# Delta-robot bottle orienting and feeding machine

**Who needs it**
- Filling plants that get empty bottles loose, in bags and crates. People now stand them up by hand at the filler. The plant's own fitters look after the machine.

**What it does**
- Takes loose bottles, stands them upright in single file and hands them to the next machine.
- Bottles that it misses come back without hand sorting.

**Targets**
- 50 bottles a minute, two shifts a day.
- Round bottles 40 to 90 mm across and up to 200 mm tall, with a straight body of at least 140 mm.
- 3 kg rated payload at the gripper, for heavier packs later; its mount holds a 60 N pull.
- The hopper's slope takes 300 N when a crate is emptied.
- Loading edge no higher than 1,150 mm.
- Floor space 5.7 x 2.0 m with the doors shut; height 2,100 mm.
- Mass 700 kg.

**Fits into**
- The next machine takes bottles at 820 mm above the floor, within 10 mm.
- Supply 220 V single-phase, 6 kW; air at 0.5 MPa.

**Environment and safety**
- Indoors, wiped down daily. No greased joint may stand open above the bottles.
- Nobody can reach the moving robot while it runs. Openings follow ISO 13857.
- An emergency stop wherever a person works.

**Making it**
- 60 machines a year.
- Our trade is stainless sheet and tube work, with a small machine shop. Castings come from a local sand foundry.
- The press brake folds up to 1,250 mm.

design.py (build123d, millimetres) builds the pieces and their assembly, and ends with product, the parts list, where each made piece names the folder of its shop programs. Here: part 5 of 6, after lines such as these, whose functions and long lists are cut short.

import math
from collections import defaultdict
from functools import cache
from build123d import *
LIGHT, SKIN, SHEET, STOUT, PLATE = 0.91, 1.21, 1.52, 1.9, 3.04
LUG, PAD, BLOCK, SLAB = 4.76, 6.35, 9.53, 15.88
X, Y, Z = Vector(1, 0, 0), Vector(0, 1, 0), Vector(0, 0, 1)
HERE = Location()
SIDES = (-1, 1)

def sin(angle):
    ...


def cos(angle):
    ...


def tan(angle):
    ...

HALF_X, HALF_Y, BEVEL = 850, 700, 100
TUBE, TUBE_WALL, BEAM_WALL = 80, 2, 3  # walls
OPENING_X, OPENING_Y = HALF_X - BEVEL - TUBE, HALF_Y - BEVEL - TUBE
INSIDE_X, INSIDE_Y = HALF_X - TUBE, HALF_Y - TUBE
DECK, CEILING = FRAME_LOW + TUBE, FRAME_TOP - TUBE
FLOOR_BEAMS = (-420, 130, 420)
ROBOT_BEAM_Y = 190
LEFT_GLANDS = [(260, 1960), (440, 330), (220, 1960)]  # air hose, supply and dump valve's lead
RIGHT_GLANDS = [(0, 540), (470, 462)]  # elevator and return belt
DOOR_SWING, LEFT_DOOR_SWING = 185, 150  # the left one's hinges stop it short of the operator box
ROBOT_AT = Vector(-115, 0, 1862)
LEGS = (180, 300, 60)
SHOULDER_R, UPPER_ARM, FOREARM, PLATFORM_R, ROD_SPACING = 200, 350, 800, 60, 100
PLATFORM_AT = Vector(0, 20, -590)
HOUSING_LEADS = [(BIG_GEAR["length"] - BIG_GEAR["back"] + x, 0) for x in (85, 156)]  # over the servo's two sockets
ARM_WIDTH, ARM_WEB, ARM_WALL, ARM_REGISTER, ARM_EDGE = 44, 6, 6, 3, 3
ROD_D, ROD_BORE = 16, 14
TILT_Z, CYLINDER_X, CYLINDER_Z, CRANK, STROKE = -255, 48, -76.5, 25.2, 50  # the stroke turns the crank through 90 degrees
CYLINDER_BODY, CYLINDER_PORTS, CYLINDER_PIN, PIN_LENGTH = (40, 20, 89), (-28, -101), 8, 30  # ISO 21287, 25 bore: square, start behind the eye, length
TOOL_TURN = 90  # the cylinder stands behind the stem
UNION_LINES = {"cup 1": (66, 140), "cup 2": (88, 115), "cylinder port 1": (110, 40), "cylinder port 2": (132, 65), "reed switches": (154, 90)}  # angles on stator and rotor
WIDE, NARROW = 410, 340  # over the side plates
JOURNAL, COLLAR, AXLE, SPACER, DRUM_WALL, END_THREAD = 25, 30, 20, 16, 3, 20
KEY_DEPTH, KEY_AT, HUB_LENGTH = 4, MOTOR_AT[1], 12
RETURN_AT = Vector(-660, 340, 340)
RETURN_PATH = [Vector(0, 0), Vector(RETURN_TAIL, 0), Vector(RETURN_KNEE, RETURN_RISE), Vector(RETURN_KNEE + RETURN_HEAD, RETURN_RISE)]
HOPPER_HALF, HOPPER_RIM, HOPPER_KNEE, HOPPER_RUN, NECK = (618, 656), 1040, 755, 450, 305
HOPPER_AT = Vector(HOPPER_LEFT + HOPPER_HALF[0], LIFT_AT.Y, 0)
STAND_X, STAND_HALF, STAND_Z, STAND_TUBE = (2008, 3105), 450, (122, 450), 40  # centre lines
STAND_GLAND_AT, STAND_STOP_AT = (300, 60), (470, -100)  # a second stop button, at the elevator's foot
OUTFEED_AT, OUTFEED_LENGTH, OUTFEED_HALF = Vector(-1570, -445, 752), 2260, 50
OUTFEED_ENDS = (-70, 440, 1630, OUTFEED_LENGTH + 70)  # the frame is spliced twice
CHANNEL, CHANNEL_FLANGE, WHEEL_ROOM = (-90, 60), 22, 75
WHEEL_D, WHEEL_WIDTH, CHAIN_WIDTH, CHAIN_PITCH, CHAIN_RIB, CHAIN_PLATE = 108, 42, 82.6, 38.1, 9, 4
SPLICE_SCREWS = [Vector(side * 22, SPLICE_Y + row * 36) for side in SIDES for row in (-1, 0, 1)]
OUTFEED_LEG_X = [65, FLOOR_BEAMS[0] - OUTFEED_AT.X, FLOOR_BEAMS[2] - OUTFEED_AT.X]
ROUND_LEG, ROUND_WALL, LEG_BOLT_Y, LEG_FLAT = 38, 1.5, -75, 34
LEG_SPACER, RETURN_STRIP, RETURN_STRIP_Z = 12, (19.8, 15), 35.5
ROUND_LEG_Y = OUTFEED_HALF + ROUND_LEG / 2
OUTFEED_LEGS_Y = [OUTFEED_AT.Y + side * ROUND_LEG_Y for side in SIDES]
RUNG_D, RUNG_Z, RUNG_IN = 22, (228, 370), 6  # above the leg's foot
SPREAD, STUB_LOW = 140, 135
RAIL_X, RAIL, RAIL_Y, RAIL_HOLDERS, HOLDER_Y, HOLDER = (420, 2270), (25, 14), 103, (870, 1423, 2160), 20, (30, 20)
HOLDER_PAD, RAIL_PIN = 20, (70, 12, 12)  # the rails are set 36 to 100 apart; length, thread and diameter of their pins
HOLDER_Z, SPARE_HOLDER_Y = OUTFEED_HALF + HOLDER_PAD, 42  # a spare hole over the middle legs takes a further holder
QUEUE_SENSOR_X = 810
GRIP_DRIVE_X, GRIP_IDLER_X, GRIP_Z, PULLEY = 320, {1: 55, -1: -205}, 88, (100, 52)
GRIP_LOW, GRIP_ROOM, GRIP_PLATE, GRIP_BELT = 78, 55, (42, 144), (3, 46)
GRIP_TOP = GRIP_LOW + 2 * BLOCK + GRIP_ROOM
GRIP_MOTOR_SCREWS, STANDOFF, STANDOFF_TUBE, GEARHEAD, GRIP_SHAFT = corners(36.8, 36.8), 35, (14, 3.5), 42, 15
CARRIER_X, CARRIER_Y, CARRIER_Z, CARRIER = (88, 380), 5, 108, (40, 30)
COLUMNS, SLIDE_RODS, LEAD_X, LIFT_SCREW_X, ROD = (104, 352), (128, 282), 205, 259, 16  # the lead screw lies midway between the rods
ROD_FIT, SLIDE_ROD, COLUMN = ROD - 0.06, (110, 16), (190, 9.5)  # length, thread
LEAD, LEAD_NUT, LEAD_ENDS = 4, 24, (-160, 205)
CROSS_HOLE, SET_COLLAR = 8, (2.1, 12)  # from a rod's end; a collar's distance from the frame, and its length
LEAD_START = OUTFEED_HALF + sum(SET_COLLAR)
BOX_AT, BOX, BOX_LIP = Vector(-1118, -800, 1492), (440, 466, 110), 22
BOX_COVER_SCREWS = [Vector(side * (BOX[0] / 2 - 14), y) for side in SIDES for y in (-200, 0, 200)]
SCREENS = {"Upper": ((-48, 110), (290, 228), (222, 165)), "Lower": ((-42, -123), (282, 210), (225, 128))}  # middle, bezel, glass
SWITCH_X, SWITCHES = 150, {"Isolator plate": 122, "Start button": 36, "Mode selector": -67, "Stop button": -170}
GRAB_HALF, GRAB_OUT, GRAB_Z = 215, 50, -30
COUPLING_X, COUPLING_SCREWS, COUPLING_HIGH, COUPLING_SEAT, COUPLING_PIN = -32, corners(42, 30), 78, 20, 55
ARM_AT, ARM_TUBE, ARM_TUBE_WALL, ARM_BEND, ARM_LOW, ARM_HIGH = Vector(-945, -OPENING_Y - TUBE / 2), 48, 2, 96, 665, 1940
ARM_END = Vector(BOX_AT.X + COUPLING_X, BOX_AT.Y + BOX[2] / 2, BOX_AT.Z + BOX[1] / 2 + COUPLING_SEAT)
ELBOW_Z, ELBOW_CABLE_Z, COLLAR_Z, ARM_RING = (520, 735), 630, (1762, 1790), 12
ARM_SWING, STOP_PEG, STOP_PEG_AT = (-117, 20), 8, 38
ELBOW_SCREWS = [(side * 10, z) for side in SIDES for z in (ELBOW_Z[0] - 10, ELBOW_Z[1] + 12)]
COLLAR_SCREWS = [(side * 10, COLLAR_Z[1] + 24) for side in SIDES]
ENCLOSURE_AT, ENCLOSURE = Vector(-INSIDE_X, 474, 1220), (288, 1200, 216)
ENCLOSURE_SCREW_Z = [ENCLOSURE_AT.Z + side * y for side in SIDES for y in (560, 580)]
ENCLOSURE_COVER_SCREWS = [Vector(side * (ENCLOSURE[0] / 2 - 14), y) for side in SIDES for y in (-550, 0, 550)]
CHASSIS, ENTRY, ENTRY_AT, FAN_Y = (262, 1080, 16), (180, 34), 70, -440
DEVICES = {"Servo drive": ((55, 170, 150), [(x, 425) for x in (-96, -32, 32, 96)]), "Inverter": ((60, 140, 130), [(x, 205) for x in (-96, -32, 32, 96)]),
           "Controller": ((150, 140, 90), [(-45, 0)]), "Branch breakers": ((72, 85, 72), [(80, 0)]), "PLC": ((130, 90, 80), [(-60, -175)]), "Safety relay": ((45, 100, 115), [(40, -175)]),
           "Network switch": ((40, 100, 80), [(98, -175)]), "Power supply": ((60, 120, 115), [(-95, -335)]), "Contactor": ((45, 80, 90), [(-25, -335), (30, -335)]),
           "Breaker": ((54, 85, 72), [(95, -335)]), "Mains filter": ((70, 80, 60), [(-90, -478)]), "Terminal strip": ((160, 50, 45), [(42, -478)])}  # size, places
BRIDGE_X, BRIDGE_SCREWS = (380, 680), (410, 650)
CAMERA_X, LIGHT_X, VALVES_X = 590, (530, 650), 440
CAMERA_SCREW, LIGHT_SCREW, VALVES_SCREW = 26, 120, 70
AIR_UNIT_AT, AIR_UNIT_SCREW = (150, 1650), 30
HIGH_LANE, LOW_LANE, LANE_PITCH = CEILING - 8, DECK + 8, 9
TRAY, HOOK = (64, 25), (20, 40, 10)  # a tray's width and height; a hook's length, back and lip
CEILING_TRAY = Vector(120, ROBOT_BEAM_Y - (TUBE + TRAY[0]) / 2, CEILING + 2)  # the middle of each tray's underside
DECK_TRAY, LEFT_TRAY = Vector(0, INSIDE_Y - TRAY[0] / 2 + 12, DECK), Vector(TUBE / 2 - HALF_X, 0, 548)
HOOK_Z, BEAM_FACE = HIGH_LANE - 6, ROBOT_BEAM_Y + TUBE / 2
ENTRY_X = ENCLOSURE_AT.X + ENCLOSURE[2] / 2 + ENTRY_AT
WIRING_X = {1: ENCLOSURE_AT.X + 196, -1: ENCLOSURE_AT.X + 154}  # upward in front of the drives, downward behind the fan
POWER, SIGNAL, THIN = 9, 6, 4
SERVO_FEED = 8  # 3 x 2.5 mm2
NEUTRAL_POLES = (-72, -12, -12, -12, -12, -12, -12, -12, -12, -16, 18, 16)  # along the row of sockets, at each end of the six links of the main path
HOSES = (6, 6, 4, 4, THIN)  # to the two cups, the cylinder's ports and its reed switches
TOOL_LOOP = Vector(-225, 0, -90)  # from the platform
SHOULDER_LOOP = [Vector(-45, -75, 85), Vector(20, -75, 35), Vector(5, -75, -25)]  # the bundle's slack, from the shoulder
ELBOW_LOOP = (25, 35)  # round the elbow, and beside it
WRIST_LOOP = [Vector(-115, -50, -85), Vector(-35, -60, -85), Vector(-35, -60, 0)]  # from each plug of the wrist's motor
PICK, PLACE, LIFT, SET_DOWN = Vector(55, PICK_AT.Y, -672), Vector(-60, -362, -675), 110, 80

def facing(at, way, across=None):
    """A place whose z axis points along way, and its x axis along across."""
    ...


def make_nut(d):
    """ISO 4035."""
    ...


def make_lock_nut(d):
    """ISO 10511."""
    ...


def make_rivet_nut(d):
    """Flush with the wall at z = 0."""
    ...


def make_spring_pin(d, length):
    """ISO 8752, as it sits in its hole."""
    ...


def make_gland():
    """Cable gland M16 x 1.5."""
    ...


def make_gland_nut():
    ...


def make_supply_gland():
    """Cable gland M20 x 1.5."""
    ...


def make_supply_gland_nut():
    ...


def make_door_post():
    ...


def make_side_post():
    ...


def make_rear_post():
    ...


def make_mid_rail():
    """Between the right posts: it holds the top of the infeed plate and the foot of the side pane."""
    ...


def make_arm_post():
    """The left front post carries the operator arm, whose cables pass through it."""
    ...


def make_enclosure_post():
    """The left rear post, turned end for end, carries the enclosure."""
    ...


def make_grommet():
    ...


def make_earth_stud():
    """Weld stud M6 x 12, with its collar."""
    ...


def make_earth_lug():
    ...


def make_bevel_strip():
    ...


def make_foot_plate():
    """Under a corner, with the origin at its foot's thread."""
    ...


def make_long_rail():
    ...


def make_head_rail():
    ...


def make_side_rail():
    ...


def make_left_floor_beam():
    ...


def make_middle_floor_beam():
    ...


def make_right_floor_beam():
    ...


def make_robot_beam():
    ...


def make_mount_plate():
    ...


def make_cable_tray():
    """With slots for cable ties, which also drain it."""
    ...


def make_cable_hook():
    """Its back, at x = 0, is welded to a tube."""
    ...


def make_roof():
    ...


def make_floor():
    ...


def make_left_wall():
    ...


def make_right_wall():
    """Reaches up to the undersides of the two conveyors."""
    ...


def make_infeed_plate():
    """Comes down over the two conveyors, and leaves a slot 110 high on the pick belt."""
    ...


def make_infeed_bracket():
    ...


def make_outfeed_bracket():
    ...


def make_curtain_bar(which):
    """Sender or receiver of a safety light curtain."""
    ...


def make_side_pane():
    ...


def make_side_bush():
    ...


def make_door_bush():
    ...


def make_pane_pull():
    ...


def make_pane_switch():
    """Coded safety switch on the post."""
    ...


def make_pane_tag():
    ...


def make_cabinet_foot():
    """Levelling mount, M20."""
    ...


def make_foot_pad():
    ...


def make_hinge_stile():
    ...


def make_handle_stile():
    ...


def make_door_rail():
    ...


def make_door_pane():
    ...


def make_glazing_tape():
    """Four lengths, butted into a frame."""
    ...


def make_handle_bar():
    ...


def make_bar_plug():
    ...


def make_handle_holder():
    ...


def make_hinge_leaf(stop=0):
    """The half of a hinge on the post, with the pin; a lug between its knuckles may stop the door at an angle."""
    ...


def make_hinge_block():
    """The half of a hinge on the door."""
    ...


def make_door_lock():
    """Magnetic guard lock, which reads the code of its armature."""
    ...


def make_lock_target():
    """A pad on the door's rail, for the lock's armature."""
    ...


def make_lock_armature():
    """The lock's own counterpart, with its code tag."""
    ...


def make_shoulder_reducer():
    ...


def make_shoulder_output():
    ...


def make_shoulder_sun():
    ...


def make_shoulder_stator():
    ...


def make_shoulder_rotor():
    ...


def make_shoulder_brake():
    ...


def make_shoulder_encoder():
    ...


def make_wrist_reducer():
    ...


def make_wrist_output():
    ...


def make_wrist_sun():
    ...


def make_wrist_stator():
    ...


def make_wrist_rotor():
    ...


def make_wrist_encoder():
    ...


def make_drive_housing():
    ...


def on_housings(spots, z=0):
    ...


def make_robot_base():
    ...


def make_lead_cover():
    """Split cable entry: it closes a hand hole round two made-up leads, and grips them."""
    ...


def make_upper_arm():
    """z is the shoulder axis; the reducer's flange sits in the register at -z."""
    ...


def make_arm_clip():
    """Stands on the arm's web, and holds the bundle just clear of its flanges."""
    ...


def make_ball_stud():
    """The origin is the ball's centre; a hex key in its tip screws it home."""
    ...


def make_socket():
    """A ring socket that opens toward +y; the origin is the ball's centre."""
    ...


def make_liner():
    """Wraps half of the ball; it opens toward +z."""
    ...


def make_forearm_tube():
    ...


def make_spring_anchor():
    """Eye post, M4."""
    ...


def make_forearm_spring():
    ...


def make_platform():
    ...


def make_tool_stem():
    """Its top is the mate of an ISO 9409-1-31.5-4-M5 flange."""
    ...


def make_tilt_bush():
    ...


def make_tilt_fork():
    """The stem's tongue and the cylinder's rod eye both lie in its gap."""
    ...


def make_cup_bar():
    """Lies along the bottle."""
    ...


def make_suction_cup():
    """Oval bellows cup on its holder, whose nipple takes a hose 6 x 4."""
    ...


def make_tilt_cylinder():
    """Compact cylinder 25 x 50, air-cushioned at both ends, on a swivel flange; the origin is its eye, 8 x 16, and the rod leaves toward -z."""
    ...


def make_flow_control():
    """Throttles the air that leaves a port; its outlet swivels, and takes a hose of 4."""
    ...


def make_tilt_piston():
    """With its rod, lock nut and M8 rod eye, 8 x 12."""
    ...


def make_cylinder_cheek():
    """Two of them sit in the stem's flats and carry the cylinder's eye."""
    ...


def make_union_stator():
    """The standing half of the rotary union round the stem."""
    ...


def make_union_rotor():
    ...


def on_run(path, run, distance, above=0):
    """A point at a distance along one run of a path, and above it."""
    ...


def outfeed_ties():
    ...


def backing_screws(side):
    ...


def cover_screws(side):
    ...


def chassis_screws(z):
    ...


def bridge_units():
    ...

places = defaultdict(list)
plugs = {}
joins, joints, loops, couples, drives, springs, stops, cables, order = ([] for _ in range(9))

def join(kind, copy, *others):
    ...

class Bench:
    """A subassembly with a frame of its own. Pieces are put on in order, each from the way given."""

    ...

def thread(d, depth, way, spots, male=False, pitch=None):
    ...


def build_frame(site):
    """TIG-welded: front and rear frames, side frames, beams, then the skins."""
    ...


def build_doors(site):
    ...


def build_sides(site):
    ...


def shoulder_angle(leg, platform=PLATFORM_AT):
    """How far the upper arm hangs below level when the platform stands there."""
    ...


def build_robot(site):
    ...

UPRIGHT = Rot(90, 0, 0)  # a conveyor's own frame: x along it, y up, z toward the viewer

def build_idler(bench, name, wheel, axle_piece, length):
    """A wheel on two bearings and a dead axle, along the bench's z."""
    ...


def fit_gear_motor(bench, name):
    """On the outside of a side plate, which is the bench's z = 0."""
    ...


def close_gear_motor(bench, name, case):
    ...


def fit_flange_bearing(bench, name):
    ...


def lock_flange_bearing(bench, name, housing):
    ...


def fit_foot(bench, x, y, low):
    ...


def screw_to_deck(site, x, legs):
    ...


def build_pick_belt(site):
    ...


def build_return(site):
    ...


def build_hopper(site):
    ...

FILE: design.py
def build_side_belt(outfeed, side):
    where = "Front" if side > 0 else "Rear"
    name, carrier = f"{where.lower()} side belt", f"{where.lower()} carrier"
    unit = outfeed.aside(name, UPRIGHT.inverse(), carrier)  # z up again
    y, middle = -side * GRIP_Z, GRIP_LOW + BLOCK + GRIP_ROOM / 2
    unit.put(f"{where} lower plate", Pos(0, 0, GRIP_LOW))
    unit.puts("Column", [facing((x, -side * CARRIER_Z, GRIP_LOW), -Z) for x in COLUMNS], -Z, 30)
    group, _, wheel = build_idler(unit.inside(Pos(GRIP_IDLER_X[side], y, middle)), name + " idler", "Idler pulley", "Grip axle", PULLEY[1])
    unit.take(group, Z, 30)
    unit.screws("Button", 8, 20, -Z, [(GRIP_IDLER_X[side], y, GRIP_LOW)])
    top = unit.aside(name + " drive", facing((GRIP_DRIVE_X, y, GRIP_TOP), Z, Y * -side))
    top.inside(top.frame.inverse() * unit.frame).put(f"{where} upper plate", Pos(0, 0, GRIP_TOP - BLOCK))
    top.puts("Standoff", [Pos(spot) for spot in GRIP_MOTOR_SCREWS], Z, 30)
    motor = top.unit([("Grip motor", None), ("Grip motor shaft", name)], Pos(0, 0, STANDOFF), Z, 60)
    top.screws("Cap", 6, 85, Z, [spot + Z * (STANDOFF + GEARHEAD) for spot in GRIP_MOTOR_SCREWS])
    foot = top.aside(name + " pulley", Pos(0, 0, middle - GRIP_TOP))
    pulley = foot.put("Drive pulley", body=name)
    pivot = foot.aside(name + " bearing")  # pressed onto the stub by its inner ring, then into the pulley by its outer ring
    stub = pivot.put("Pulley stub", Pos(0, 0, -GRIP_ROOM / 2))
    inner, outer = pivot.unit([("Inner ring", None), ("Outer ring", name)], Pos(0, 0, -PULLEY[1] / 2), Z, 30)
    join("press", stub, inner)
    foot.take(pivot, -Z, 30)
    join("press", outer, pulley)
    top.take(foot, -Z, 60)
    top.inside(body=name).screws("Set", 6, 10, X, [(16.5, 0, STANDOFF / 2)], 50)
    unit.put(f"{where} backing", Pos(0, 0, GRIP_LOW + BLOCK), Z, 60)
    unit.take(top, Z, 80)
    unit.screws("Cap", 6, 70, Z, [spot + Z * GRIP_TOP for spot in backing_screws(side)])
    unit.screws("Button", 8, 20, -Z, [(GRIP_DRIVE_X, y, GRIP_LOW)])
    if side > 0:
        unit.screws("Button", 8, 20, Z, [(GRIP_IDLER_X[side], y, GRIP_TOP)])
    else:
        unit.put("Slot cover", Pos(GRIP_IDLER_X[side], y, GRIP_TOP), Z, 20)
        unit.screws("Cap", 8, 30, Z, [(GRIP_IDLER_X[side], y, GRIP_TOP + BLOCK)])
    strap = unit.wind(f"{where} side belt", Pos((GRIP_DRIVE_X + GRIP_IDLER_X[side]) / 2, y, middle))
    face = unit.inside(UPRIGHT)
    face.put(f"{where} cover", Pos(0, 0, GRIP_PLATE[1] if side > 0 else -GRIP_PLATE[1] - PLATE), Z * side, 20)
    face.screws("Button", 5, 10, Z * side, [spot + Z * side * (GRIP_PLATE[1] + PLATE) for spot in cover_screws(side)])
    top.plug(name, (55, 0, STANDOFF + GEARHEAD + 25), -Z)
    top.hinge(name, carrier, (0, 0, 0), Z)
    drives.append({"joint": name, "by": motor, "rated": 4.5, "peak": 6, "speed": 180})  # 40 W, 50:1
    couples.append({"follows": name + " idler", "drive": name, "between": [pulley, wheel], "belt": strap})
    return unit, carrier


def build_width_gear(outfeed):
    """A handwheel draws the two carriers together, as far as the collars, or apart, as far as the pins."""
    at, pin_z = Vector(LEAD_X, CARRIER_Y), OUTFEED_HALF + SLIDE_ROD[0] - CROSS_HOLE
    limits = [round(travel * 360 / LEAD) for travel in (CARRIER_Z + CARRIER[1] / 2 - pin_z + 2.5, CARRIER_Z - CARRIER[1] / 2 - LEAD_START)]
    guides = {side: outfeed.puts("Slide rod", [facing((x, CARRIER_Y, side * OUTFEED_HALF), Z * side, X) for x in SLIDE_RODS], Z * side, 30) for side in SIDES}
    screw = outfeed.put("Lead screw", Pos(at), Z, 400, body="width screw")
    outfeed.hinge("width screw", "frame", at, Z, range=limits)
    for side in SIDES:
        turning = outfeed.inside(facing(at + Z * side * (OUTFEED_HALF + SET_COLLAR[0]), Z * side, X * side), "width screw")
        collar = turning.put("Set collar", HERE, Z, 170)
        turning.screws("Set", 6, 8, Y, [(0, 16, SET_COLLAR[1] / 2)])
        unit, name = build_side_belt(outfeed, side)
        slide = unit.inside(UPRIGHT * Pos(0, CARRIER_Y, side * CARRIER_Z) * Rot(90 - 90 * side, 0, 0))
        bar = slide.aside(name)
        beam = bar.put("Carrier")
        for way, reach, spots in ((Z, CARRIER[1] / 2, SLIDE_RODS), (Y, CARRIER[0] / 2, COLUMNS)):
            for end in (way, -way):
                join("press", beam, *bar.puts("Guide bush", [facing(X * x + end * reach, -end) for x in spots], end, 20))
        nut = bar.put("Lead nut", Pos(LEAD_X, 0, -CARRIER[1] / 2), Z, 40)
        bar.screws("Set", 6, 8, Y, [(LEAD_X, LEAD_NUT / 2 + 8, 0)])
        slide.take(bar, Y * -side, 140)
        slide.put("Height knob", facing((LIFT_SCREW_X, side * (GRIP_LOW - CARRIER_Y - 185), 0), Y * -side), Y * -side, 120)
        slide.screws("Set", 6, 8, Z, [(x, 0, ROD_FIT / 2 + 8) for x in COLUMNS])
        outfeed.take(unit, Z * side, 120)
        pins = [outfeed.put("Spring pin 5x24", facing((x - 12, CARRIER_Y, side * pin_z), X), X, 40, press=rod) for x, rod in zip(SLIDE_RODS, guides[side])]
        stops.extend({"joint": "width screw", "at": limit, "between": [beam, other]} for limit, other in zip(limits, (pins[0], collar)) if side > 0)
        joints.append({"name": name, "type": "slide", "on": "frame", "moves": name, "at": outfeed.at(at + Z * side * CARRIER_Z), "axis": outfeed.way(Z * side)})
        couples.append({"follows": name, "drive": "width screw", "ratio": -LEAD / 360, "between": [nut, screw], "left": side < 0})
    turning = outfeed.inside(Pos(at + Z * (LEAD_ENDS[1] - 30)), "width screw")
    turning.put("Handwheel", HERE, Z, 50)
    turning.screws("Set", 6, 8, Y, [(0, 16, 8)])


def build_outfeed(site):
    name, half = "outfeed", OUTFEED_HALF
    outfeed = site.aside(name, Pos(OUTFEED_AT) * UPRIGHT)
    tail, ties, walls = X * OUTFEED_LENGTH, outfeed_ties(), {}
    for side, where in ((1, "Front"), (-1, "Rear")):
        wall = walls[side] = outfeed if side > 0 else outfeed.aside("outfeed rear")
        face = Pos(0, 0, side * half)
        channels = [wall.put(f"{where} drive channel", face)]
        for part, x in zip(("middle", "idler"), OUTFEED_ENDS[1:3]):
            wall.put("Splice plate", Pos(x, 0, half - PLATE - PAD if side > 0 else PLATE - half), Z * -side, 30)
            channels.append(wall.put(f"{where} {part} channel", face, Z * side, 40))
            wall.screws("Button", 6, 10, Z * side, [spot + Vector(x, 0, side * half) for spot in SPLICE_SCREWS])
        wall.put("Wear strip", facing((OUTFEED_LENGTH / 2, CHANNEL[1], side * (half - CHANNEL_FLANGE)), X * -side, Z * side), Z * -side, 30, clamp=channels)
        wall.put("Lead bush", facing((LEAD_X, CARRIER_Y, side * half), Z * side), Z * side, 20, press=channels[0])
    front = outfeed.inside(Pos(0, 0, half))
    case = fit_gear_motor(front, name)
    housing = fit_flange_bearing(walls[-1].inside(facing((0, 0, -half), -Z)), name)
    shaft = outfeed.aside("outfeed shaft", body=name)
    shaft.put("Outfeed shaft")
    shaft.puts("Key", [Pos(0, 0, half + KEY_AT), Pos((COLLAR - JOURNAL) / 2, 0, 0)], X, 10)
    sprocket = shaft.put("Sprocket", HERE, -Z, 100)
    shaft.screws("Set", 6, 12, -X, [(-COLLAR / 2 - 12, 0, 0)], 50)
    outfeed.take(shaft, -Z, 190)
    close_gear_motor(front, name, case)
    group, _, wheel = build_idler(outfeed.inside(Pos(tail)), "outfeed idler", "Chain wheel", "Outfeed axle", WHEEL_WIDTH)
    outfeed.take(group, -Z, 100)
    outfeed.screws("Button", 8, 20, Z, [tail + Z * half])
    outfeed.puts("Outfeed spacer", [Pos(spot) for spot in ties[len(OUTFEED_LEG_X):]], -Z, 100)
    outfeed.put("Leg spacer", Pos(ties[0]), -Z, 100)
    ladder = outfeed.aside("return strips")
    rungs = ladder.puts("Leg spacer", [Pos(spot) for spot in ties[1:len(OUTFEED_LEG_X)]], None)
    for side in SIDES:
        ladder.put("Return strip", Pos(0, 0, side * RETURN_STRIP_Z), Z * side, 30, press=rungs)
    outfeed.take(ladder, -Z, 100)
    outfeed.take(walls[-1], -Z, 60)
    lock_flange_bearing(outfeed.inside(facing((0, 0, -half), -Z)), name, housing)
    outfeed.screws("Button", 8, 20, -Z, [tail - Z * half])
    couples.append({"follows": "outfeed idler", "drive": name, "between": [sprocket, wheel], "belt": outfeed.wind("Slat chain")})

    for k, x in enumerate(OUTFEED_LEG_X):
        legs = site.aside(f"outfeed legs {k + 1}", Pos(OUTFEED_AT.X + x, OUTFEED_AT.Y, 0))
        low = DECK + PAD
        tubes = [legs.put("Round leg", facing((0, -ROUND_LEG_Y, low), Z, Y))]
        rungs = [legs.put("Rung", facing((0, -half - RUNG_IN, low + z), Y), Y, 30, weld=tubes) for z in RUNG_Z]
        tubes.append(legs.put("Round leg", facing((0, ROUND_LEG_Y, low), Z, -Y), Y, 30, weld=rungs))
        if k:
            for side, tube in zip(SIDES, tubes):
                legs.put("Leg plate", Pos(0, side * ROUND_LEG_Y, DECK), -Z, 30, weld=tube)
        else:
            bar = legs.put("Spreader", Pos(0, 0, DECK), -Z, 30, weld=tubes)
            for side in SIDES:
                stub = legs.put("Stand stub", Pos(0, side * SPREAD, (STUB_LOW + DECK) / 2), -Z, 30, weld=bar)
                legs.put("Leg plug", Pos(0, side * SPREAD, STUB_LOW - BLOCK), -Z, 30, weld=stub)
            for side in SIDES:
                fit_foot(legs, 0, side * SPREAD, STUB_LOW)
        outfeed.take(legs, -Y, 60)
        for side in SIDES:
            outfeed.screws("Button", 8, 20, Z * side, [(x, LEG_BOLT_Y, side * (half + 2 * ROUND_WALL))])
    for side in SIDES:
        out = Z * side
        spots = lambda y, z: [facing((x, y, side * z), out, X * side) for x in RAIL_HOLDERS]
        outfeed.puts("Holder pad", spots(HOLDER_Y, half), out, 30)
        outfeed.puts("Rail holder", spots(0, HOLDER_Z), out, 30)
        outfeed.puts("Star knob", spots(HOLDER_Y, HOLDER_Z + HOLDER[1]), out, 70)
        outfeed.put("Guide rail", facing((sum(RAIL_X) / 2, RAIL_Y, side * (half - RAIL[1] / 2)), X, -Z), Y, 40)
        outfeed.puts("Rail pin", spots(RAIL_Y, half), out, 70)
        outfeed.puts("Pin knob", [spot * facing((0.03 - RAIL_PIN[2] / 2 - 16, 0, 0), -X) for spot in spots(RAIL_Y, HOLDER_Z + HOLDER[1] / 2)], X * -side, 30)
    outfeed.put("Sensor", facing((QUEUE_SENSOR_X, RAIL_Y, -half), -Z), -Z, 30)
    outfeed.plug("queue sensor", (QUEUE_SENSOR_X, RAIL_Y, -half - 44), -Z)
    build_width_gear(outfeed)
    site.take(outfeed, path=[(0, 0, 75), (0, 47.5, 0), (-1800, 0, 0)])
    for x in FLOOR_BEAMS[::2]:
        screw_to_deck(site, x, OUTFEED_LEGS_Y)


ENCLOSURE_FRAME = facing(ENCLOSURE_AT, X, Y)
SWITCH_THREAD = thread(22, 14, -Z, [(0, 0, 0)], male=True, pitch=1)


def build_enclosure(site):
    _, h, depth = ENCLOSURE
    box = site.aside("enclosure", ENCLOSURE_FRAME)
    body = box.put("Enclosure")
    chassis = box.put("Chassis", HERE, Y, h, weld=body)
    ends = [box.inside(facing((0, end * h / 2, depth / 2), Y * end, X * -end)) for end in SIDES]
    plates = [end.put("Enclosure end", Pos(0, 0, -STOUT), Z, 20, weld=body) for end in ends]
    for end, plate in zip(ends, plates):
        end.put("Cable entry", Pos(0, ENTRY_AT, 0), Z, 20, press=plate)  # a lip snaps behind the plate
    box.earth("enclosure earth", plates[0], facing((-60, STOUT - h / 2, 100), Y, X), [Z * 16, -Y * depth])
    box.rivet_nuts(chassis, [(4, -Z, chassis_screws(CHASSIS[2]))])
    box.rivet_nuts(body, [(4, -Z, [spot + Z * depth for spot in ENCLOSURE_COVER_SCREWS])])
    for piece, size, x, y in sorted(((piece, size, x, y) for piece, (size, spots) in DEVICES.items() for x, y in spots), key=lambda d: -abs(d[2])):
        box.put(piece, Pos(x, y, CHASSIS[2]), path=[(-0.1 * x, 0, 1), (0, 0, depth)])
    box.screws("Button", 4, 12, Z, chassis_screws(CHASSIS[2] + 2), depth)
    site.take(box, path=[(300, 0, 0), (0, 600, 0)])
    inside = site.inside(ENCLOSURE_FRAME)
    inside.screws("Cap", 5, 12, Z, [(OPENING_Y + TUBE / 2 - ENCLOSURE_AT.Y, z - ENCLOSURE_AT.Z, STOUT) for z in ENCLOSURE_SCREW_Z], depth + 300)
    cover = inside.put("Enclosure cover", Pos(0, 0, depth), Z, 60)
    inside.screws("Button", 4, 10, Z, [spot + Z * (depth + SKIN) for spot in ENCLOSURE_COVER_SCREWS])
    inside.plug("fan", (0, FAN_Y + 62, depth - 30), Y)
    inside.put("Filter fan", Pos(0, FAN_Y, depth + SKIN), Z, 70, clamp=cover)


def build_bridge(site):
    bridge = site.aside("camera bridge", Pos(0, 0, CEILING - PAD))
    bridge.put("Camera bridge")
    for piece, (x, y), way in zip(("Camera", "Valve island", "Bar light", "Bar light"), bridge_units(), (Z, Z, -Z, -Z)):
        unit = bridge.inside(facing((x, 0, PAD * (way.Z > 0)), way, X))
        unit.put(piece, HERE, Z, 60)
        unit.screws("Button", 4, 10, Z, [(0, side * y, 3) for side in SIDES])
    site.take(bridge, -Z, 300)
    site.screws("Button", 5, 16, -Z, [(x, side * ROBOT_BEAM_Y, CEILING - PAD) for x in BRIDGE_SCREWS for side in SIDES], 100)


def build_operator_box(site):
    w, h, depth = BOX
    for piece, screws, thick, length in (("Swivel elbow", ELBOW_SCREWS, 6, 16), ("Arm collar", COLLAR_SCREWS, 10, 20)):
        bearing = site.put(piece, Pos(ARM_AT), -X, 60)
        site.screws("Cap", 5, length, -X, [(-HALF_X - thick, ARM_AT.Y + y, z) for y, z in screws])
    box = site.aside("operator box", Pos(BOX_AT) * UPRIGHT, "operator arm")
    body = box.put("Box body")
    top = box.inside(facing((0, h / 2, -depth / 2), Y, X))
    top.put("Box top", Pos(0, 0, -PLATE), Z, 20, weld=body)
    bottom = box.put("Box bottom", facing((0, -h / 2, -depth / 2), Y, X), -Y, 20, weld=body)
    box.earth("box earth", bottom, facing((SWITCH_X - 80, STOUT - h / 2, -80), Y, X), [Z * 16, Y * depth])
    box.rivet_nuts(body, [(4, Z, [spot - Z * depth for spot in BOX_COVER_SCREWS])])
    top.put("Box coupling", Pos(COUPLING_X, 0, 0), Z, 20)
    top.screws("Button", 6, 12, -Z, [spot + Vector(COUPLING_X, 0, -PLATE) for spot in COUPLING_SCREWS])
    for side in SIDES:
        box.put("Grab handle", facing((side * w / 2, 0, GRAB_Z), X * side, Z), X * side, 20)
        box.screws("Button", 6, 10, X * -side, [(side * (w / 2 - STOUT), end * GRAB_HALF, GRAB_Z) for end in SIDES], 40, Z * -120)
    for piece, y in SWITCHES.items():
        box.unit([(piece, None)] + [("Isolator knob", None)] * (piece == "Isolator plate"), Pos(SWITCH_X, y, 0), Z, 60)
        box.put("Switch nut", facing((SWITCH_X, y, -STOUT), -Z), -Z, 130)
    for which, (middle, _, _) in SCREENS.items():
        join("clamp", box.unit([(f"{which} screen", None), (f"{which} glass", None)], Pos(*middle), Z, 60)[0], body)
    box.put("Box cover", Pos(0, 0, -depth - SKIN), -Z, 20)
    box.screws("Button", 4, 10, -Z, [spot - Z * (depth + SKIN) for spot in BOX_COVER_SCREWS])
    arm = site.inside(body="operator arm")
    ring = arm.put("Arm ring", Pos(ARM_AT + Z * (COLLAR_Z[0] - ARM_RING - 0.5)), -X, 60)
    weldment = arm.aside("operator arm")
    tube = weldment.put("Operator arm", facing(ARM_AT + Z * ARM_LOW, Z, Vector(ARM_END.X, ARM_END.Y) - ARM_AT))
    weldment.put("Arm spigot", Pos(ARM_END), -Z, 20, weld=tube)
    arm.take(weldment, Z, 1200)
    arm.screws("Set", 6, 6, -X, [ARM_AT + Vector(-ARM_TUBE / 2 - 6, 0, COLLAR_Z[0] - ARM_RING / 2 - 0.5)])
    for which, ((x, y), _, _) in SCREENS.items():
        for k, socket in enumerate((" supply link", " supply", "", " link"), -2):
            box.plug(f"{which} screen{socket}", (x + 40 * k, y, -42), -Z)
    for piece, y in SWITCHES.items():
        box.plug(piece, (SWITCH_X, y, -40), -Z)
    arm.take(box, -Z, 100)
    for side in SIDES:
        arm.screws("Button", 8, 25, Y * side, [ARM_END + Vector(0, side * 40, COUPLING_PIN - COUPLING_SEAT)])
    brake = site.screws("Set", 8, 12, -X, [ARM_AT + Vector(-ARM_TUBE / 2 - 12, 0, sum(COLLAR_Z) / 2)])  # sets the arm's friction
    site.hinge("operator arm", "frame", ARM_AT + Z * ARM_LOW, Z, range=list(ARM_SWING), holds_by=[*brake, tube])
    stops.extend({"joint": "operator arm", "at": limit, "between": [ring, bearing]} for limit in ARM_SWING)


def cable(d, start, *way, bend=0, finish="black rubber"):
    """From plug to plug by straight runs and round bends. A point is fixed to the frame, or is given as (body, point)."""
    (first, a, out_a), (last, b, out_b) = (plugs[end] if isinstance(end, str) else end for end in (start, way[-1]))
    between = [point if isinstance(tuple(point)[0], str) else ("frame", point) for point in way[:-1]]
    line = [(body, Vector(point)) for body, point in [(first, a), (first, a + out_a * 3 * d), *between, (last, b + out_b * 3 * d), (last, b)]]
    through = [(first, a, out_a)]
    for k, ((_, before), (body, at), (_, after)) in enumerate(zip(line, line[1:], line[2:])):
        come, go = (at - before).normalized(), (after - at).normalized()
        room = min((at - before).length * (0.49 if k else 0.95), (after - at).length * (0.49 if k < len(line) - 3 else 0.95))
        trim = min(max(bend, 4 * d) * tan(come.get_angle(go) / 2), room)
        through += [(body, at - come * trim, come), (body, at + go * trim, go)] if trim > 1 else [(body, at, go)]
    cables.append({"d": d, "finish": finish, "through": [[body, [round(v, 1) for v in at], [round(v, 3) for v in go]] for body, at, go in [*through, (last, b, -out_b)]]})


def terminal(device, index=0, end=1, shift=0):
    """A socket in the upper (1) or lower (-1) row of a unit in the enclosure."""
    (_, h, depth), spots = DEVICES[device]
    x, y = spots[index]
    return "frame", (ENCLOSURE_FRAME * Pos(x + shift, y + end * (h / 2 - 12), CHASSIS[2] + depth)).position, X


def way_out(plug, end, slot):
    """From a socket, behind the enclosure's cover, and out through the entry at its top (1) or bottom (-1)."""
    y, z = ENCLOSURE_AT.Y + slot * LANE_PITCH, ENCLOSURE_AT.Z + end * ENCLOSURE[1] / 2
    near = [(WIRING_X[end], (y + plug[1].Y) / 2, plug[1].Z + end * 40)] * (abs(z - plug[1].Z) > 200)
    return [plug, *near, (WIRING_X[end], y, z - end * 80), (ENTRY_X, y, z - end * 25), (ENTRY_X, y, z + end * 25)]


def jumper(d, start, end, finish):
    """Between two units; a long one arches over those that lie between."""
    a, b = start[1], end[1]
    arch = [a + (b - a) * share for share in (0.15, 0.85)] * ((b - a).length > 100 and max(a.X, b.X) < WIRING_X[-1] - 20)
    cable(d, start, *[(WIRING_X[-1], at.Y, at.Z) for at in arch], end, finish=finish)


def over_top(plug, slot):
    way = way_out(plug, 1, slot)
    return [*way, (*way[-1][:2], HIGH_LANE)]


def tray_lane(k):
    """Where the k-th line lies in a tray or hook: across from its middle, and above its underside."""
    return (k % 7 - 3) * 8.5, 6 + k // 7 * 8


def along_beam(k, x):
    """In the hooks behind the rear robot beam."""
    y = BEAM_FACE + TRAY[0] / 2 + tray_lane(k)[0]
    return [(ENTRY_X - 45, y, HIGH_LANE), (x, y, HIGH_LANE)]


def eastward(k, x):
    """Under that beam and along the tray on its other side, outside the sweep of the arms."""
    (across, above), turn = tray_lane(k), ENTRY_X + 85 + 2 * k
    y, z = CEILING_TRAY.Y + across, CEILING_TRAY.Z + above
    return [*along_beam(k, turn), (turn, y, HIGH_LANE), (CEILING_TRAY.X - OPENING_Y - 25, y, z), (x, y, z)]


def side_lane(side, k, *ys):
    """In the hooks on a side rail."""
    return [(side * (INSIDE_X - 8 - k * LANE_PITCH), y, HIGH_LANE) for y in ys]


def down_arm(k):
    """The k-th line of the bundle that is tied along the first upper arm and its front rod, with slack at shoulder and elbow."""
    angle, side, across = shoulder_angle(LEGS[0]), -(k // 2) * 7, (k % 2 - 0.5) * 8
    shoulder, along = ROBOT_AT - X * SHOULDER_R, Vector(-cos(angle), 0, -sin(angle))
    elbow, foot = shoulder + along * UPPER_ARM - Y * ROD_SPACING / 2, ROBOT_AT + PLATFORM_AT + Vector(-PLATFORM_R, -ROD_SPACING / 2)
    rod, clear = (foot - elbow).normalized(), Vector(across, side - ROD_D / 2 - 5, across)
    on_arm = lambda distance: ("arm 1", shoulder + along * distance + Vector(0, side - ARM_WIDTH / 2 - 5, across))
    bight = [("arm 1", elbow + clear + Y.cross(way) * ELBOW_LOOP[0] - Y * ELBOW_LOOP[1]) for way in (along, rod)]
    return [shoulder + Vector(across - 25, side - 75, HIGH_LANE - shoulder.Z - 4), *[shoulder + point + Vector(across, side) for point in SHOULDER_LOOP],
            on_arm(70), on_arm(UPPER_ARM - 110), *bight, ("rod 1b", elbow + rod * 110 + clear), ("rod 1b", foot - rod * 190 + clear)]

def wire_enclosure():
    supply = [("Terminal strip", 0, 1, -60), ("Mains filter", 0, -1), ("Mains filter", 0, 1), ("Breaker", 0, 1), ("Breaker", 0, -1), ("Contactor", 0, -1),
              ("Contactor", 0, 1), ("Contactor", 1, -1), ("Contactor", 1, 1), ("Branch breakers", 0, -1, -24), ("Breaker", 0, -1, 10), ("Branch breakers", 0, -1, 24),
              ("Branch breakers", 0, 1, 24), ("Power supply", 0, -1), ("Branch breakers", 0, 1, 8), ("PLC", 0, 1, 52)]
    for a, b in zip(supply[::2], supply[1::2]):
        jumper(SIGNAL, terminal(*a), terminal(*b), "brown plastic")
    neutral = [terminal(*live[:3], shift) for live, shift in zip(supply, NEUTRAL_POLES)]
    for a, b in zip(neutral[::2], neutral[1::2]):
        jumper(SIGNAL, a, b, "light blue plastic")
    bus = terminal("Controller", 0, 1, 60)
    for device, shift, d in (("Inverter", -8, SIGNAL), ("Servo drive", -24, SERVO_FEED)):
        fed = terminal("Branch breakers", 0, 1, shift)
        for k in range(4):
            mains, link = terminal(device, k, -1, -12), terminal(device, k, -1, 12)
            over = [(WIRING_X[1], fed[1].Y, fed[1].Z + 40), (WIRING_X[1], mains[1].Y, mains[1].Z - 50)] * (k == 0)
            cable(d, fed, *over, mains, finish="brown plastic")
            cable(THIN, bus, link, finish="grey plastic")
            fed, bus = mains, link
    for device in ("Controller", "PLC", "Safety relay", "Network switch"):
        jumper(THIN, terminal("Power supply"), terminal(device, 0, -1), "blue plastic")
    for a, b in ((("Safety relay", 0, -1, 10), ("Contactor", 0, 1, 10)), (("Safety relay", 0, -1, -10), ("Contactor", 1, 1, 10)),
                 (("Network switch",), ("Controller", 0, -1, 60)), (("Network switch", 0, 1, -8), ("PLC", 0, 1, 40))):
        jumper(THIN, terminal(*a), terminal(*b), "blue plastic")
    for device in ("Inverter", "Servo drive"):  # safe torque off, two channels, from drive to drive
        chain = [terminal("Safety relay", 0, 1, 14 if device == "Inverter" else -14), *(terminal(device, k, -1, 20) for k in range(3, -1, -1))]
        cable(THIN, chain[0], *[(WIRING_X[1], at.Y, at.Z + z) for (_, at, _), z in zip(chain, (40, -50))], chain[1], finish="yellow plastic")
        for a, b in zip(chain[1:], chain[2:]):
            cable(THIN, a, b, finish="yellow plastic")
    brakes = [terminal("Power supply", 0, 1, -15), *(terminal("Servo drive", k, -1, -20) for k in (0, 1, 3))]
    cable(THIN, brakes[0], *[(WIRING_X[1], at.Y, at.Z + z) for (_, at, _), z in zip(brakes, (40, -50))], brakes[1], finish="blue plastic")
    for a, b in zip(brakes[1:], brakes[2:]):
        cable(THIN, a, b, finish="blue plastic")
    for k, end in enumerate((terminal("Controller", 0, -1, 40), terminal("PLC", 0, 1, 20), terminal("Inverter", 1, -1, -20))):  # stop signal; buttons and lock release; the hopper's stop buttons
        jumper(THIN, terminal("Safety relay", 0, 1, 5 * k - 8), end, "yellow plastic")
    cable(THIN, terminal("Power supply", 0, 1, 15), "fan", finish="blue plastic")
    cable(THIN, terminal("Terminal strip", 0, -1, -20), "enclosure earth", finish="green plastic")


def wire_robot():
    covers = [ROBOT_AT + spot for spot in on_housings(HOUSING_LEADS, HIGH_LANE - ROBOT_AT.Z)]
    for n, (lead, d) in enumerate((("power", POWER), ("encoder", SIGNAL))):
        socket = lambda k: terminal("Servo drive", k, 1, 24 * n - 12)
        first, second, third = covers[n::2]
        cable(d, *over_top(socket(1), n - 5), *along_beam(5 + n, -380), first, f"shoulder 1 {lead}")
        y, x = -BEAM_FACE - 20 - n * LANE_PITCH, -430 - n * LANE_PITCH
        cable(d, *over_top(socket(0), n - 8), *side_lane(-1, 3 + n, 340, y), (x, y, HIGH_LANE), (x + 60, second.Y, HIGH_LANE), second, f"shoulder 2 {lead}")
        way, over = eastward(n, third.X - 160), CEILING_TRAY.Z + TRAY[1] + 17
        cable(d, *over_top(socket(3), n + 7), *way, (third.X - 80, way[-1][1], over), (third.X, third.Y, over), f"shoulder 3 {lead}")
        bundle = down_arm(n)
        cable(SIGNAL, *over_top(socket(2), n - 3), *along_beam(2 + n, bundle[0].X), *bundle, *[("platform", plugs[f"wrist {lead}"][1] + point) for point in WRIST_LOOP], f"wrist {lead}", bend=45)
    platform = ROBOT_AT + PLATFORM_AT
    on_tool = lambda body, *point: (body, platform + Vector(point).rotate(Axis.Z, TOOL_TURN))
    for k, (end, d) in enumerate(zip(UNION_LINES, HOSES), 2):
        outlet, lane, bundle = Vector(VALVES_X - 40, 7 * k - 28, CEILING + 14), -84 - 7 * k, down_arm(k)
        shift, (_, port, way) = Vector(0, 28 - 7 * k, 0), plugs[f"stator {end}"]
        loop = [platform + Vector(-130, -30, 5) + shift, platform + TOOL_LOOP + shift, platform + Vector(-150, 0, -165) + shift, port + way * 55]
        cable(d, ("frame", outlet, -X), (BRIDGE_X[0] - 30, outlet.Y, outlet.Z), (BRIDGE_X[0] - 90, lane, CEILING + 5), (bundle[0].X - 50, lane, CEILING + 5),
              *bundle[1:], *[("platform", point) for point in loop], f"stator {end}", bend=60, finish="black plastic")
    for k, side in enumerate(SIDES, 1):  # on the turning tool; a cup's hose passes the tilt pin's axis, so that its length stays the same
        x, y, z = side * 4 - 4, 48, CYLINDER_Z + CYLINDER_PORTS[k - 1]
        cable(HOSES[0], f"rotor cup {k}", on_tool("wrist", x - 16, y, -120), on_tool("wrist", x, y, TILT_Z + 50), on_tool("tilt", x, y, TILT_Z), f"cup {k}", finish="black plastic")
        cable(HOSES[2], f"rotor cylinder port {k}", on_tool("wrist", CYLINDER_X + 4, y - 4, z + 25), f"cylinder port {k}", finish="black plastic")
    cable(THIN, "rotor reed switches", on_tool("wrist", 12, 50, -110), "reed switches", finish="black plastic")


def wire_ceiling():
    east, front, rear = BRIDGE_X[1] + 25, 8 - INSIDE_Y, INSIDE_Y - 8
    cable(SIGNAL, *over_top(terminal("Controller", 0, 1, 40), 1), *eastward(2, east), (east, 0, CEILING + 35), ("frame", Vector(CAMERA_X + 15, 0, CEILING + 35), X))
    cable(SIGNAL, *over_top(terminal("PLC"), 2), *eastward(7, BRIDGE_X[0] - 170), (BRIDGE_X[0] - 100, 90, CEILING + 45), (BRIDGE_X[0] - 50, 38, CEILING + 45), ("frame", Vector(VALVES_X - 36, 38, CEILING + 45), -X))
    for k, x in enumerate(LIGHT_X):
        y, z = LIGHT_SCREW + 20 + 6 * k, CEILING - PAD - 14
        cable(THIN, *over_top(terminal("Controller", 0, 1, 10 * k), 3 + k), *eastward(8 + k, east), (east, y, z), (x, y, z), ("frame", Vector(x, LIGHT_SCREW - 8, z), Y))
    guard = lambda k, slot: over_top(terminal("Safety relay", 0, 1, 4 * k - 14), slot)
    right = lambda k, y: [*eastward(4 + k, east), *side_lane(1, k, 60, y)]
    cable(THIN, *guard(0, 5), (ENTRY_X + 90, rear, HIGH_LANE), (-300, rear, HIGH_LANE), "rear left door")
    cable(THIN, *guard(1, 6), (ENTRY_X + 90, rear - 20, HIGH_LANE), (330, rear - 20, HIGH_LANE), (330, plugs["rear right door"][1].Y, HIGH_LANE), "rear right door")
    cable(THIN, *guard(2, 0), *right(2, 20 - OPENING_Y), (OPENING_X - 10, front, HIGH_LANE), (280, front, HIGH_LANE), "right door")
    at = plugs["pane switch"][1]
    cable(THIN, *guard(3, -1), *right(1, at.Y), (INSIDE_X - 17, at.Y, CEILING - 80), (at.X, at.Y, CEILING - 160), "pane switch")
    cable(THIN, *guard(4, -6), *side_lane(-1, 1, 340, 20 - OPENING_Y), (10 - OPENING_X, front, HIGH_LANE), (-280, front, HIGH_LANE), "left door")
    for which, way in (("Infeed", [*guard(5, 9), *right(0, -60)]), ("Outfeed", [*guard(6, -9), *side_lane(-1, 0, 340, -340)])):
        (_, receiver, inward), sender = plugs[f"{which} receiver"], plugs[f"{which} sender"][1]
        x, y, _ = way[-1]
        cable(THIN, *way, (x, y, receiver.Z + 120), (x, receiver.Y, receiver.Z + 40), f"{which} receiver")
        cable(THIN, ("frame", receiver - Z * 6, inward), receiver + inward * 22 - Z * 6, *[at + inward * 22 + Z * 22 for at in (receiver, sender)], f"{which} sender")
    y, z = LEFT_GLANDS[2]
    cable(THIN, *guard(7, -4), (-INSIDE_X + 50, y, z), (-HALF_X - 50, y, z), (-HALF_X - 45, plugs["dump valve"][1].Y, z - 150), "dump valve")
    (y, z), x = LEFT_GLANDS[0], east + 25
    cable(8, "air unit", (-HALF_X - 70, y, AIR_UNIT_AT[1] + 60), (-HALF_X - 70, y, z), (-INSIDE_X, y, z), *eastward(3, x), (x, -40, CEILING + 14),
          ("frame", Vector(VALVES_X + 40, -40, CEILING + 14), X), finish="blue plastic")


def wire_conveyors():
    def below(plug, slot, z):
        way = way_out(plug, -1, slot)
        return [*way, (*way[-1][:2], z)]

    inverter, under = lambda k: terminal("Inverter", k, -1), ENCLOSURE_AT.Z - ENCLOSURE[1] / 2 - 60
    y, z = LEFT_GLANDS[1]
    cable(12, *below(terminal("Terminal strip", 0, 1, 60), 7, under - 20), (-INSIDE_X + 20, y + 100, under - 40), (-INSIDE_X + 20, y, z), (-HALF_X - 90, y, z), (-HALF_X - 110, y, 7),
          ("frame", Vector(-HALF_X - 110, HALF_Y, 7), -Y))
    cable(SIGNAL, *below(terminal("Terminal strip", 0, -1, 40), 8, DECK + 60), "frame earth", finish="green plastic")
    cable(POWER, *below(inverter(0), -8, under), plugs["pick belt"][1] + Vector(0, 100, -40), "pick belt")

    # Along the deck and out through the right wall; the elevator's cable hangs free to the hopper's stand
    (y, z), (back, low), lane = *RIGHT_GLANDS, DECK_TRAY.Y - 8
    deck = lambda plug, slot, y: [*below(plug, slot, under), (ENTRY_X + 30, y, under - 40), (ENTRY_X + 30, y, LOW_LANE), (INSIDE_X - 44, y, LOW_LANE)]
    wall, gland = STAND_X[0] - STAND_TUBE / 2, Vector(0, HOPPER_AT.Y + STAND_GLAND_AT[0], sum(STAND_Z) / 2 - STAND_GLAND_AT[1])
    coil = [Vector(wall - 55, gland.Y - 40, 285) + Vector(40 * cos(a), -170 * cos(a), 145 * sin(a)) for a in range(190, -61, -50)]
    cable(10, *deck(inverter(1), 3, lane), (INSIDE_X - 44, y, LOW_LANE), (INSIDE_X - 44, y, z), (HALF_X + 90, y, z), (1040, y, 390), (1270, y, 235), (1500, y, 310),
          (1660, y + 20, 415), (1835, y + 80, 280), (wall - 40, gland.Y + 20, 130), *coil, gland + X * (wall - 60), gland + X * (wall + 120), plugs["elevator"][1] + Vector(-130, 0, 50), "elevator", bend=250)
    rear, sheet = RETURN_AT.Y + NARROW / 2 + 16, lambda run, distance: RETURN_AT + (UPRIGHT * Pos(on_run(RETURN_PATH, run, distance, -20))).position + Y * (NARROW / 2 + 16)
    cable(POWER, *deck(inverter(2), 5, lane + 12), (INSIDE_X - 24, back, LOW_LANE + 40), (INSIDE_X - 24, back, low), (HALF_X + 130, back, low), (1075, back, 550), (1010, rear, 660),
          sheet(1, 1250), sheet(2, 0), sheet(2, 120), plugs["return belt"][1] - X * 130, "return belt", bend=80)
    gland, end = gland + Z * 2 * STAND_GLAND_AT[1], STAND_X[1] + STAND_TUBE / 2
    stop, sensor = plugs["rim stop"][1], plugs["level sensor"][1]  # the sensor's cores go on from the stop button's box
    cable(THIN, "level sensor", sensor + Vector(12, -60, 0), stop + Vector(0, 30, -80), "rim stop link")
    cable(SIGNAL, "rim stop", stop - Z * 130, (sensor.X + 12, gland.Y, HOPPER_KNEE - 20), (end + 45, gland.Y, HOPPER_KNEE - 150), gland + X * (end + 45), gland + X * (end - 100),
          *[plugs["elevator"][1] + Vector(shift) for shift in ((380, 90, 170), (-50, 90, 20), (-50, 22, 0))], (plugs["elevator"][0], plugs["elevator"][1] + Y * 22, plugs["elevator"][2]))
    cable(THIN, (plugs["elevator"][0], plugs["elevator"][1] + Y * 11, plugs["elevator"][2]), plugs["elevator"][1] + Vector(-20, 100, -20), "hopper earth", finish="green plastic")
    cable(THIN, "hopper stop", *[plugs["elevator"][1] + Vector(shift) for shift in ((380, 105, 180), (-70, 105, 20), (-70, -11, 0))], (plugs["elevator"][0], plugs["elevator"][1] - Y * 11, plugs["elevator"][2]))

    # Forward in the tray on the left, to the outfeed and the operator box
    def forward(plug, slot, k, y):
        across, above = tray_lane(k)
        x, z = LEFT_TRAY.X + across, LEFT_TRAY.Z + above + 4
        return [*below(plug, slot, under + 15), (x, 270, z + 36), (x, 170, z), (x, y, z), (x, y - 110, z + 46)]

    side, level = OUTFEED_AT.Y + OUTFEED_HALF + 8, OUTFEED_AT.Z + CHANNEL[0] - 8
    along = lambda k: [(60 - INSIDE_X, side + 70, level - 25), (60 - INSIDE_X, side - 10 * k, level - 2), (OUTFEED_AT.X + 430, side - 10 * k, level - 2)]
    cable(POWER, *forward(inverter(3), -6, 6, -130), *along(3), (OUTFEED_AT.X + 170, OUTFEED_AT.Y, level), (OUTFEED_AT.X - 20, OUTFEED_AT.Y, level),
          (OUTFEED_AT.X - 150, OUTFEED_AT.Y - 30, 500), "outfeed", bend=50)
    for k, (where, out) in enumerate((("rear", 1), ("front", -1)), 1):
        body, at, _ = plugs[f"{where} side belt"]
        x, y = OUTFEED_AT.X + (GRIP_DRIVE_X - 20 if out > 0 else CARRIER_X[1] + 44), OUTFEED_AT.Y + out * (GRIP_PLATE[1] + 16)
        cable(SIGNAL, *forward(terminal("PLC", 0, -1, -20 * k), k - 6, 10 + k, -130), *along(k + 3)[:2], (x + 60, side - 10 * k - 30, level - 2), (body, (x, y, level)), (body, (x, y, at.Z - 60)), f"{where} side belt")
    cable(THIN, *forward(terminal("PLC", 0, -1, 20), -3, 13, -130), (plugs["queue sensor"][1].X + 20, side + 130, level), "queue sensor")
    for d, start, slot, lane, end, shift in ((18, terminal("Terminal strip"), -1, 1, "Isolator plate", (0, -4.5, 0)), (8, terminal("Safety relay", 0, -1), 1, 3, "Start button", (0, 9, 0)),
                                             (SIGNAL, terminal("Network switch", 0, -1, 10), 2, 4, "Upper screen", (8, 5.5, 8)), (SIGNAL, terminal("Power supply", 0, -1, 15), 4, 5, "Upper screen supply", (-8, 5.5, -8))):
        y, z, moving = ARM_AT.Y + shift[1], ELBOW_CABLE_Z + shift[2], lambda point: ("operator arm", Vector(point) + Vector(shift))
        cable(d, *forward(start, slot, lane, -190), (110 - INSIDE_X, -420, z - 22), (110 - INSIDE_X, y, z), (ARM_AT.X + shift[0], y, z),
              moving(ARM_AT + Z * (ARM_LOW + 120)), *map(moving, arm_way()), moving(ARM_END - Z * 110), end, bend=54)
    cable(SIGNAL, "Upper screen supply link", "Lower screen supply")
    cable(SIGNAL, "Upper screen link", "Lower screen link")
    for first, k, end, colour in (("Start button", -1, "Mode selector", "blue"), ("Start button", 1, "Stop button", "blue"), ("Isolator plate", -1, "box earth", "green")):
        body, split, back = plugs[first]  # cores that go on from a cable's end
        cable(THIN, (body, split + Vector(6 * k, 0, -4), back), (body, plugs[end][1] + Vector(6 * k + 20 * (colour == "green"), 22 * (colour == "blue"), 30)), end, finish=f"{colour} plastic")


def arm_way():
    """The middle of the operator arm, round its two bends."""
    out = (Vector(ARM_END.X, ARM_END.Y) - ARM_AT).normalized()
    first, second = (Vector(at.X, at.Y, ARM_HIGH - ARM_BEND) + out * ARM_BEND * side for at, side in ((ARM_AT, 1), (ARM_END, -1)))
    return [centre + (Z * sin(angle) - out * cos(angle)) * ARM_BEND for centre, angles in ((first, range(0, 91, 30)), (second, range(90, 181, 30))) for angle in angles]


def build_machine():
    site = Bench()
    left_posts = build_frame(site)
    build_enclosure(site)
    build_robot(site)
    build_bridge(site)
    build_return(site)
    build_pick_belt(site)
    build_outfeed(site)
    build_hopper(site)
    site.put("Cable tray", facing(LEFT_TRAY, Z, Y), -X, weld=left_posts)
    build_sides(site)
    build_operator_box(site)
    build_doors(site)
    wire_enclosure()
    wire_robot()
    wire_ceiling()
    wire_conveyors()


def show():
    """Four times, at 50 bottles a minute: dip for one lying bottle, turn it into line and tip it upright on the way, and stand it on the outfeed."""
    speeds = {"pick belt": -200, "return belt": 200, "elevator": -120, "outfeed": 160, "front side belt": 174, "rear side belt": -174}
    dip = lambda at, turn: [(at + Z * LIFT, turn, 0, 0.3), (at, turn, 0, 0.15), (at + Vector(-15, 0, LIFT), turn, 0, 0.15)]
    place = [(PLACE + Z * SET_DOWN, 0, STROKE, 0.35), (PLACE, 0, STROKE, 0.15), (PLACE + Vector(-10, 35, 20), 0, STROKE, 0.1)]
    path = [move for shift, turn in (((0, 60), -40), ((-90, -50), 60), ((-30, -60), 170), ((-130, 80), -110)) for move in dip(PICK + Vector(shift), turn) + place]
    steps, clock = [], 0
    for platform, wrist, stroke, seconds in [*path, (PLATFORM_AT, 0, 0, 0.7)]:
        clock += seconds
        move = {f"shoulder {k}": round(shoulder_angle(leg, platform) - shoulder_angle(leg), 1) for k, leg in enumerate(LEGS, 1)}
        steps.append({"move": {**move, "wrist": wrist, "tilt stroke": stroke, **{name: round(speed * clock) for name, speed in speeds.items()}}, "seconds": seconds})
    return steps


if __name__ == "__main__":
    build_machine()
    assembly = Compound(children=[
        *[place * make_gland() for place in places["Gland"]],  # Gland
        *[place * make_rivet_nut(4) for place in places["Rivet nut M4"]],  # Rivet nut M4
        *[place * make_rivet_nut(5) for place in places["Rivet nut M5"]],  # Rivet nut M5
        *[place * make_rivet_nut(6) for place in places["Rivet nut M6"]],  # Rivet nut M6
        *[place * make_lock_nut(4) for place in places["Lock nut M4"]],  # Lock nut M4
        *[place * make_lock_nut(5) for place in places["Lock nut M5"]],  # Lock nut M5
        *[place * make_lock_nut(6) for place in places["Lock nut M6"]],  # Lock nut M6
        *[place * make_lock_nut(10) for place in places["Lock nut M10"]],  # Lock nut M10
        *[place * make_spring_pin(4, 32) for place in places["Spring pin 4x32"]],  # Spring pin 4x32
        *[place * make_spring_pin(5, 24) for place in places["Spring pin 5x24"]],  # Spring pin 5x24
        *[place * make_nut(6) for place in places["Nut M6"]],  # Nut M6
        *[place * make_nut(12) for place in places["Nut M12"]],  # Nut M12
        *[place * make_nut(20) for place in places["Nut M20"]],  # Nut M20
        *[place * make_gland_nut() for place in places["Gland nut"]],  # Gland nut
        *[place * make_supply_gland() for place in places["Supply gland"]],  # Supply gland
        *[place * make_supply_gland_nut() for place in places["Supply gland nut"]],  # Supply gland nut
        *[place * make_door_post() for place in places["Door post"]],  # Door post
        *[place * make_side_post() for place in places["Side post"]],  # Side post
        *[place * make_rear_post() for place in places["Rear post"]],  # Rear post
        *[place * make_arm_post() for place in places["Arm post"]],  # Arm post
        *[place * make_enclosure_post() for place in places["Enclosure post"]],  # Enclosure post
        *[place * make_grommet() for place in places["Grommet"]],  # Grommet
        *[place * make_earth_stud() for place in places["Earth stud"]],  # Earth stud
        *[place * make_earth_lug() for place in places["Earth lug"]],  # Earth lug
        *[place * make_bevel_strip() for place in places["Bevel strip"]],  # Bevel strip
        *[place * make_foot_plate() for place in places["Foot plate"]],  # Foot plate
        *[place * make_long_rail() for place in places["Long rail"]],  # Long rail
        *[place * make_head_rail() for place in places["Head rail"]],  # Head rail
        *[place * make_side_rail() for place in places["Side rail"]],  # Side rail
        *[place * make_mid_rail() for place in places["Mid rail"]],  # Mid rail
        *[place * make_left_floor_beam() for place in places["Left floor beam"]],  # Left floor beam
        *[place * make_middle_floor_beam() for place in places["Middle floor beam"]],  # Middle floor beam
        *[place * make_right_floor_beam() for place in places["Right floor beam"]],  # Right floor beam
        *[place * make_robot_beam() for place in places["Robot beam"]],  # Robot beam
        *[place * make_mount_plate() for place in places["Mount plate"]],  # Mount plate
        *[place * make_cable_tray() for place in places["Cable tray"]],  # Cable tray
        *[place * make_cable_hook() for place in places["Cable hook"]],  # Cable hook
        *[place * make_roof() for place in places["Roof"]],  # Roof
        *[place * make_floor() for place in places["Floor"]],  # Floor
        *[place * make_left_wall() for place in places["Left wall"]],  # Left wall
        *[place * make_right_wall() for place in places["Right wall"]],  # Right wall
        *[place * make_infeed_plate() for place in places["Infeed plate"]],  # Infeed plate
        *[place * make_infeed_bracket() for place in places["Infeed bracket"]],  # Infeed bracket
        *[place * make_curtain_bar("Infeed") for place in places["Infeed curtain"]],  # Infeed curtain
        *[place * make_outfeed_bracket() for place in places["Outfeed bracket"]],  # Outfeed bracket
        *[place * make_curtain_bar("Outfeed") for place in places["Outfeed curtain"]],  # Outfeed curtain
        *[place * make_side_pane() for place in places["Side pane"]],  # Side pane
        *[place * make_side_bush() for place in places["Side bush"]],  # Side bush
        *[place * make_pane_pull() for place in places["Pane pull"]],  # Pane pull
        *[place * make_pane_switch() for place in places["Pane switch"]],  # Pane switch
        *[place * make_pane_tag() for place in places["Pane tag"]],  # Pane tag
        *[place * make_cabinet_foot() for place in places["Cabinet foot"]],  # Cabinet foot
        *[place * make_foot_pad() for place in places["Foot pad"]],  # Foot pad
        *[place * make_hinge_stile() for place in places["Hinge stile"]],  # Hinge stile
        *[place * make_handle_stile() for place in places["Handle stile"]],  # Handle stile
        *[place * make_door_rail() for place in places["Door rail"]],  # Door rail
        *[place * make_door_pane() for place in places["Door pane"]],  # Door pane
        *[place * make_door_bush() for place in places["Door bush"]],  # Door bush
        *[place * make_glazing_tape() for place in places["Glazing tape"]],  # Glazing tape
        *[place * make_lock_target() for place in places["Lock target"]],  # Lock target
        *[place * make_lock_armature() for place in places["Lock armature"]],  # Lock armature
        *[place * make_handle_bar() for place in places["Handle bar"]],  # Handle bar
        *[place * make_bar_plug() for place in places["Bar plug"]],  # Bar plug
        *[place * make_handle_holder() for place in places["Handle holder"]],  # Handle holder
        *[place * make_hinge_leaf() for place in places["Hinge leaf"]],  # Hinge leaf
        *[place * make_hinge_block() for place in places["Hinge block"]],  # Hinge block
        *[place * make_hinge_leaf(LEFT_DOOR_SWING) for place in places["Stop hinge leaf"]],  # Stop hinge leaf
        *[place * make_hinge_block() for place in places["Stop hinge block"]],  # Stop hinge block
        *[place * make_door_lock() for place in places["Door lock"]],  # Door lock
        *[place * make_robot_base() for place in places["Robot base"]],  # Robot base
        *[place * make_lead_cover() for place in places["Lead cover"]],  # Lead cover
        *[place * make_drive_housing() for place in places["Drive housing"]],  # Drive housing
        *[place * make_shoulder_reducer() for place in places["Shoulder reducer"]],  # Shoulder reducer
        *[place * make_shoulder_output() for place in places["Shoulder output"]],  # Shoulder output
        *[place * make_shoulder_sun() for place in places["Shoulder sun"]],  # Shoulder sun
        *[place * make_shoulder_stator() for place in places["Shoulder stator"]],  # Shoulder stator
        *[place * make_shoulder_rotor() for place in places["Shoulder rotor"]],  # Shoulder rotor
        *[place * make_shoulder_brake() for place in places["Shoulder brake"]],  # Shoulder brake
        *[place * make_shoulder_encoder() for place in places["Shoulder encoder"]],  # Shoulder encoder
        *[place * make_upper_arm() for place in places["Upper arm"]],  # Upper arm
        *[place * make_ball_stud() for place in places["Ball stud"]],  # Ball stud
        *[place * make_socket() for place in places["Socket"]],  # Socket
        *[place * make_liner() for place in places["Liner"]],  # Liner
        *[place * make_forearm_tube() for place in places["Forearm tube"]],  # Forearm tube
        *[place * make_spring_anchor() for place in places["Spring anchor"]],  # Spring anchor
        *[place * make_forearm_spring() for place in places["Forearm spring"]],  # Forearm spring
        *[place * make_platform() for place in places["Platform"]],  # Platform
        *[place * make_wrist_reducer() for place in places["Wrist reducer"]],  # Wrist reducer
        *[place * make_wrist_output() for place in places["Wrist output"]],  # Wrist output
        *[place * make_wrist_sun() for place in places["Wrist sun"]],  # Wrist sun
        *[place * make_wrist_stator() for place in places["Wrist stator"]],  # Wrist stator
        *[place * make_wrist_rotor() for place in places["Wrist rotor"]],  # Wrist rotor
        *[place * make_wrist_encoder() for place in places["Wrist encoder"]],  # Wrist encoder
        *[place * make_tool_stem() for place in places["Tool stem"]],  # Tool stem
        *[place * make_tilt_bush() for place in places["Tilt bush"]],  # Tilt bush
        *[place * make_tilt_fork() for place in places["Tilt fork"]],  # Tilt fork
        *[place * make_cup_bar() for place in places["Cup bar"]],  # Cup bar
        *[place * make_suction_cup() for place in places["Suction cup"]],  # Suction cup
        *[place * make_tilt_cylinder() for place in places["Tilt cylinder"]],  # Tilt cylinder
        *[place * make_tilt_piston() for place in places["Tilt piston"]],  # Tilt piston
        *[place * make_flow_control() for place in places["Flow control"]],  # Flow control
        *[place * make_cylinder_cheek() for place in places["Cylinder cheek"]],  # Cylinder cheek
        *[place * make_union_stator() for place in places["Union stator"]],  # Union stator
        *[place * make_union_rotor() for place in places["Union rotor"]],  # Union rotor
        *[place * make_arm_clip() for place in places["Arm clip"]],  # Arm clip
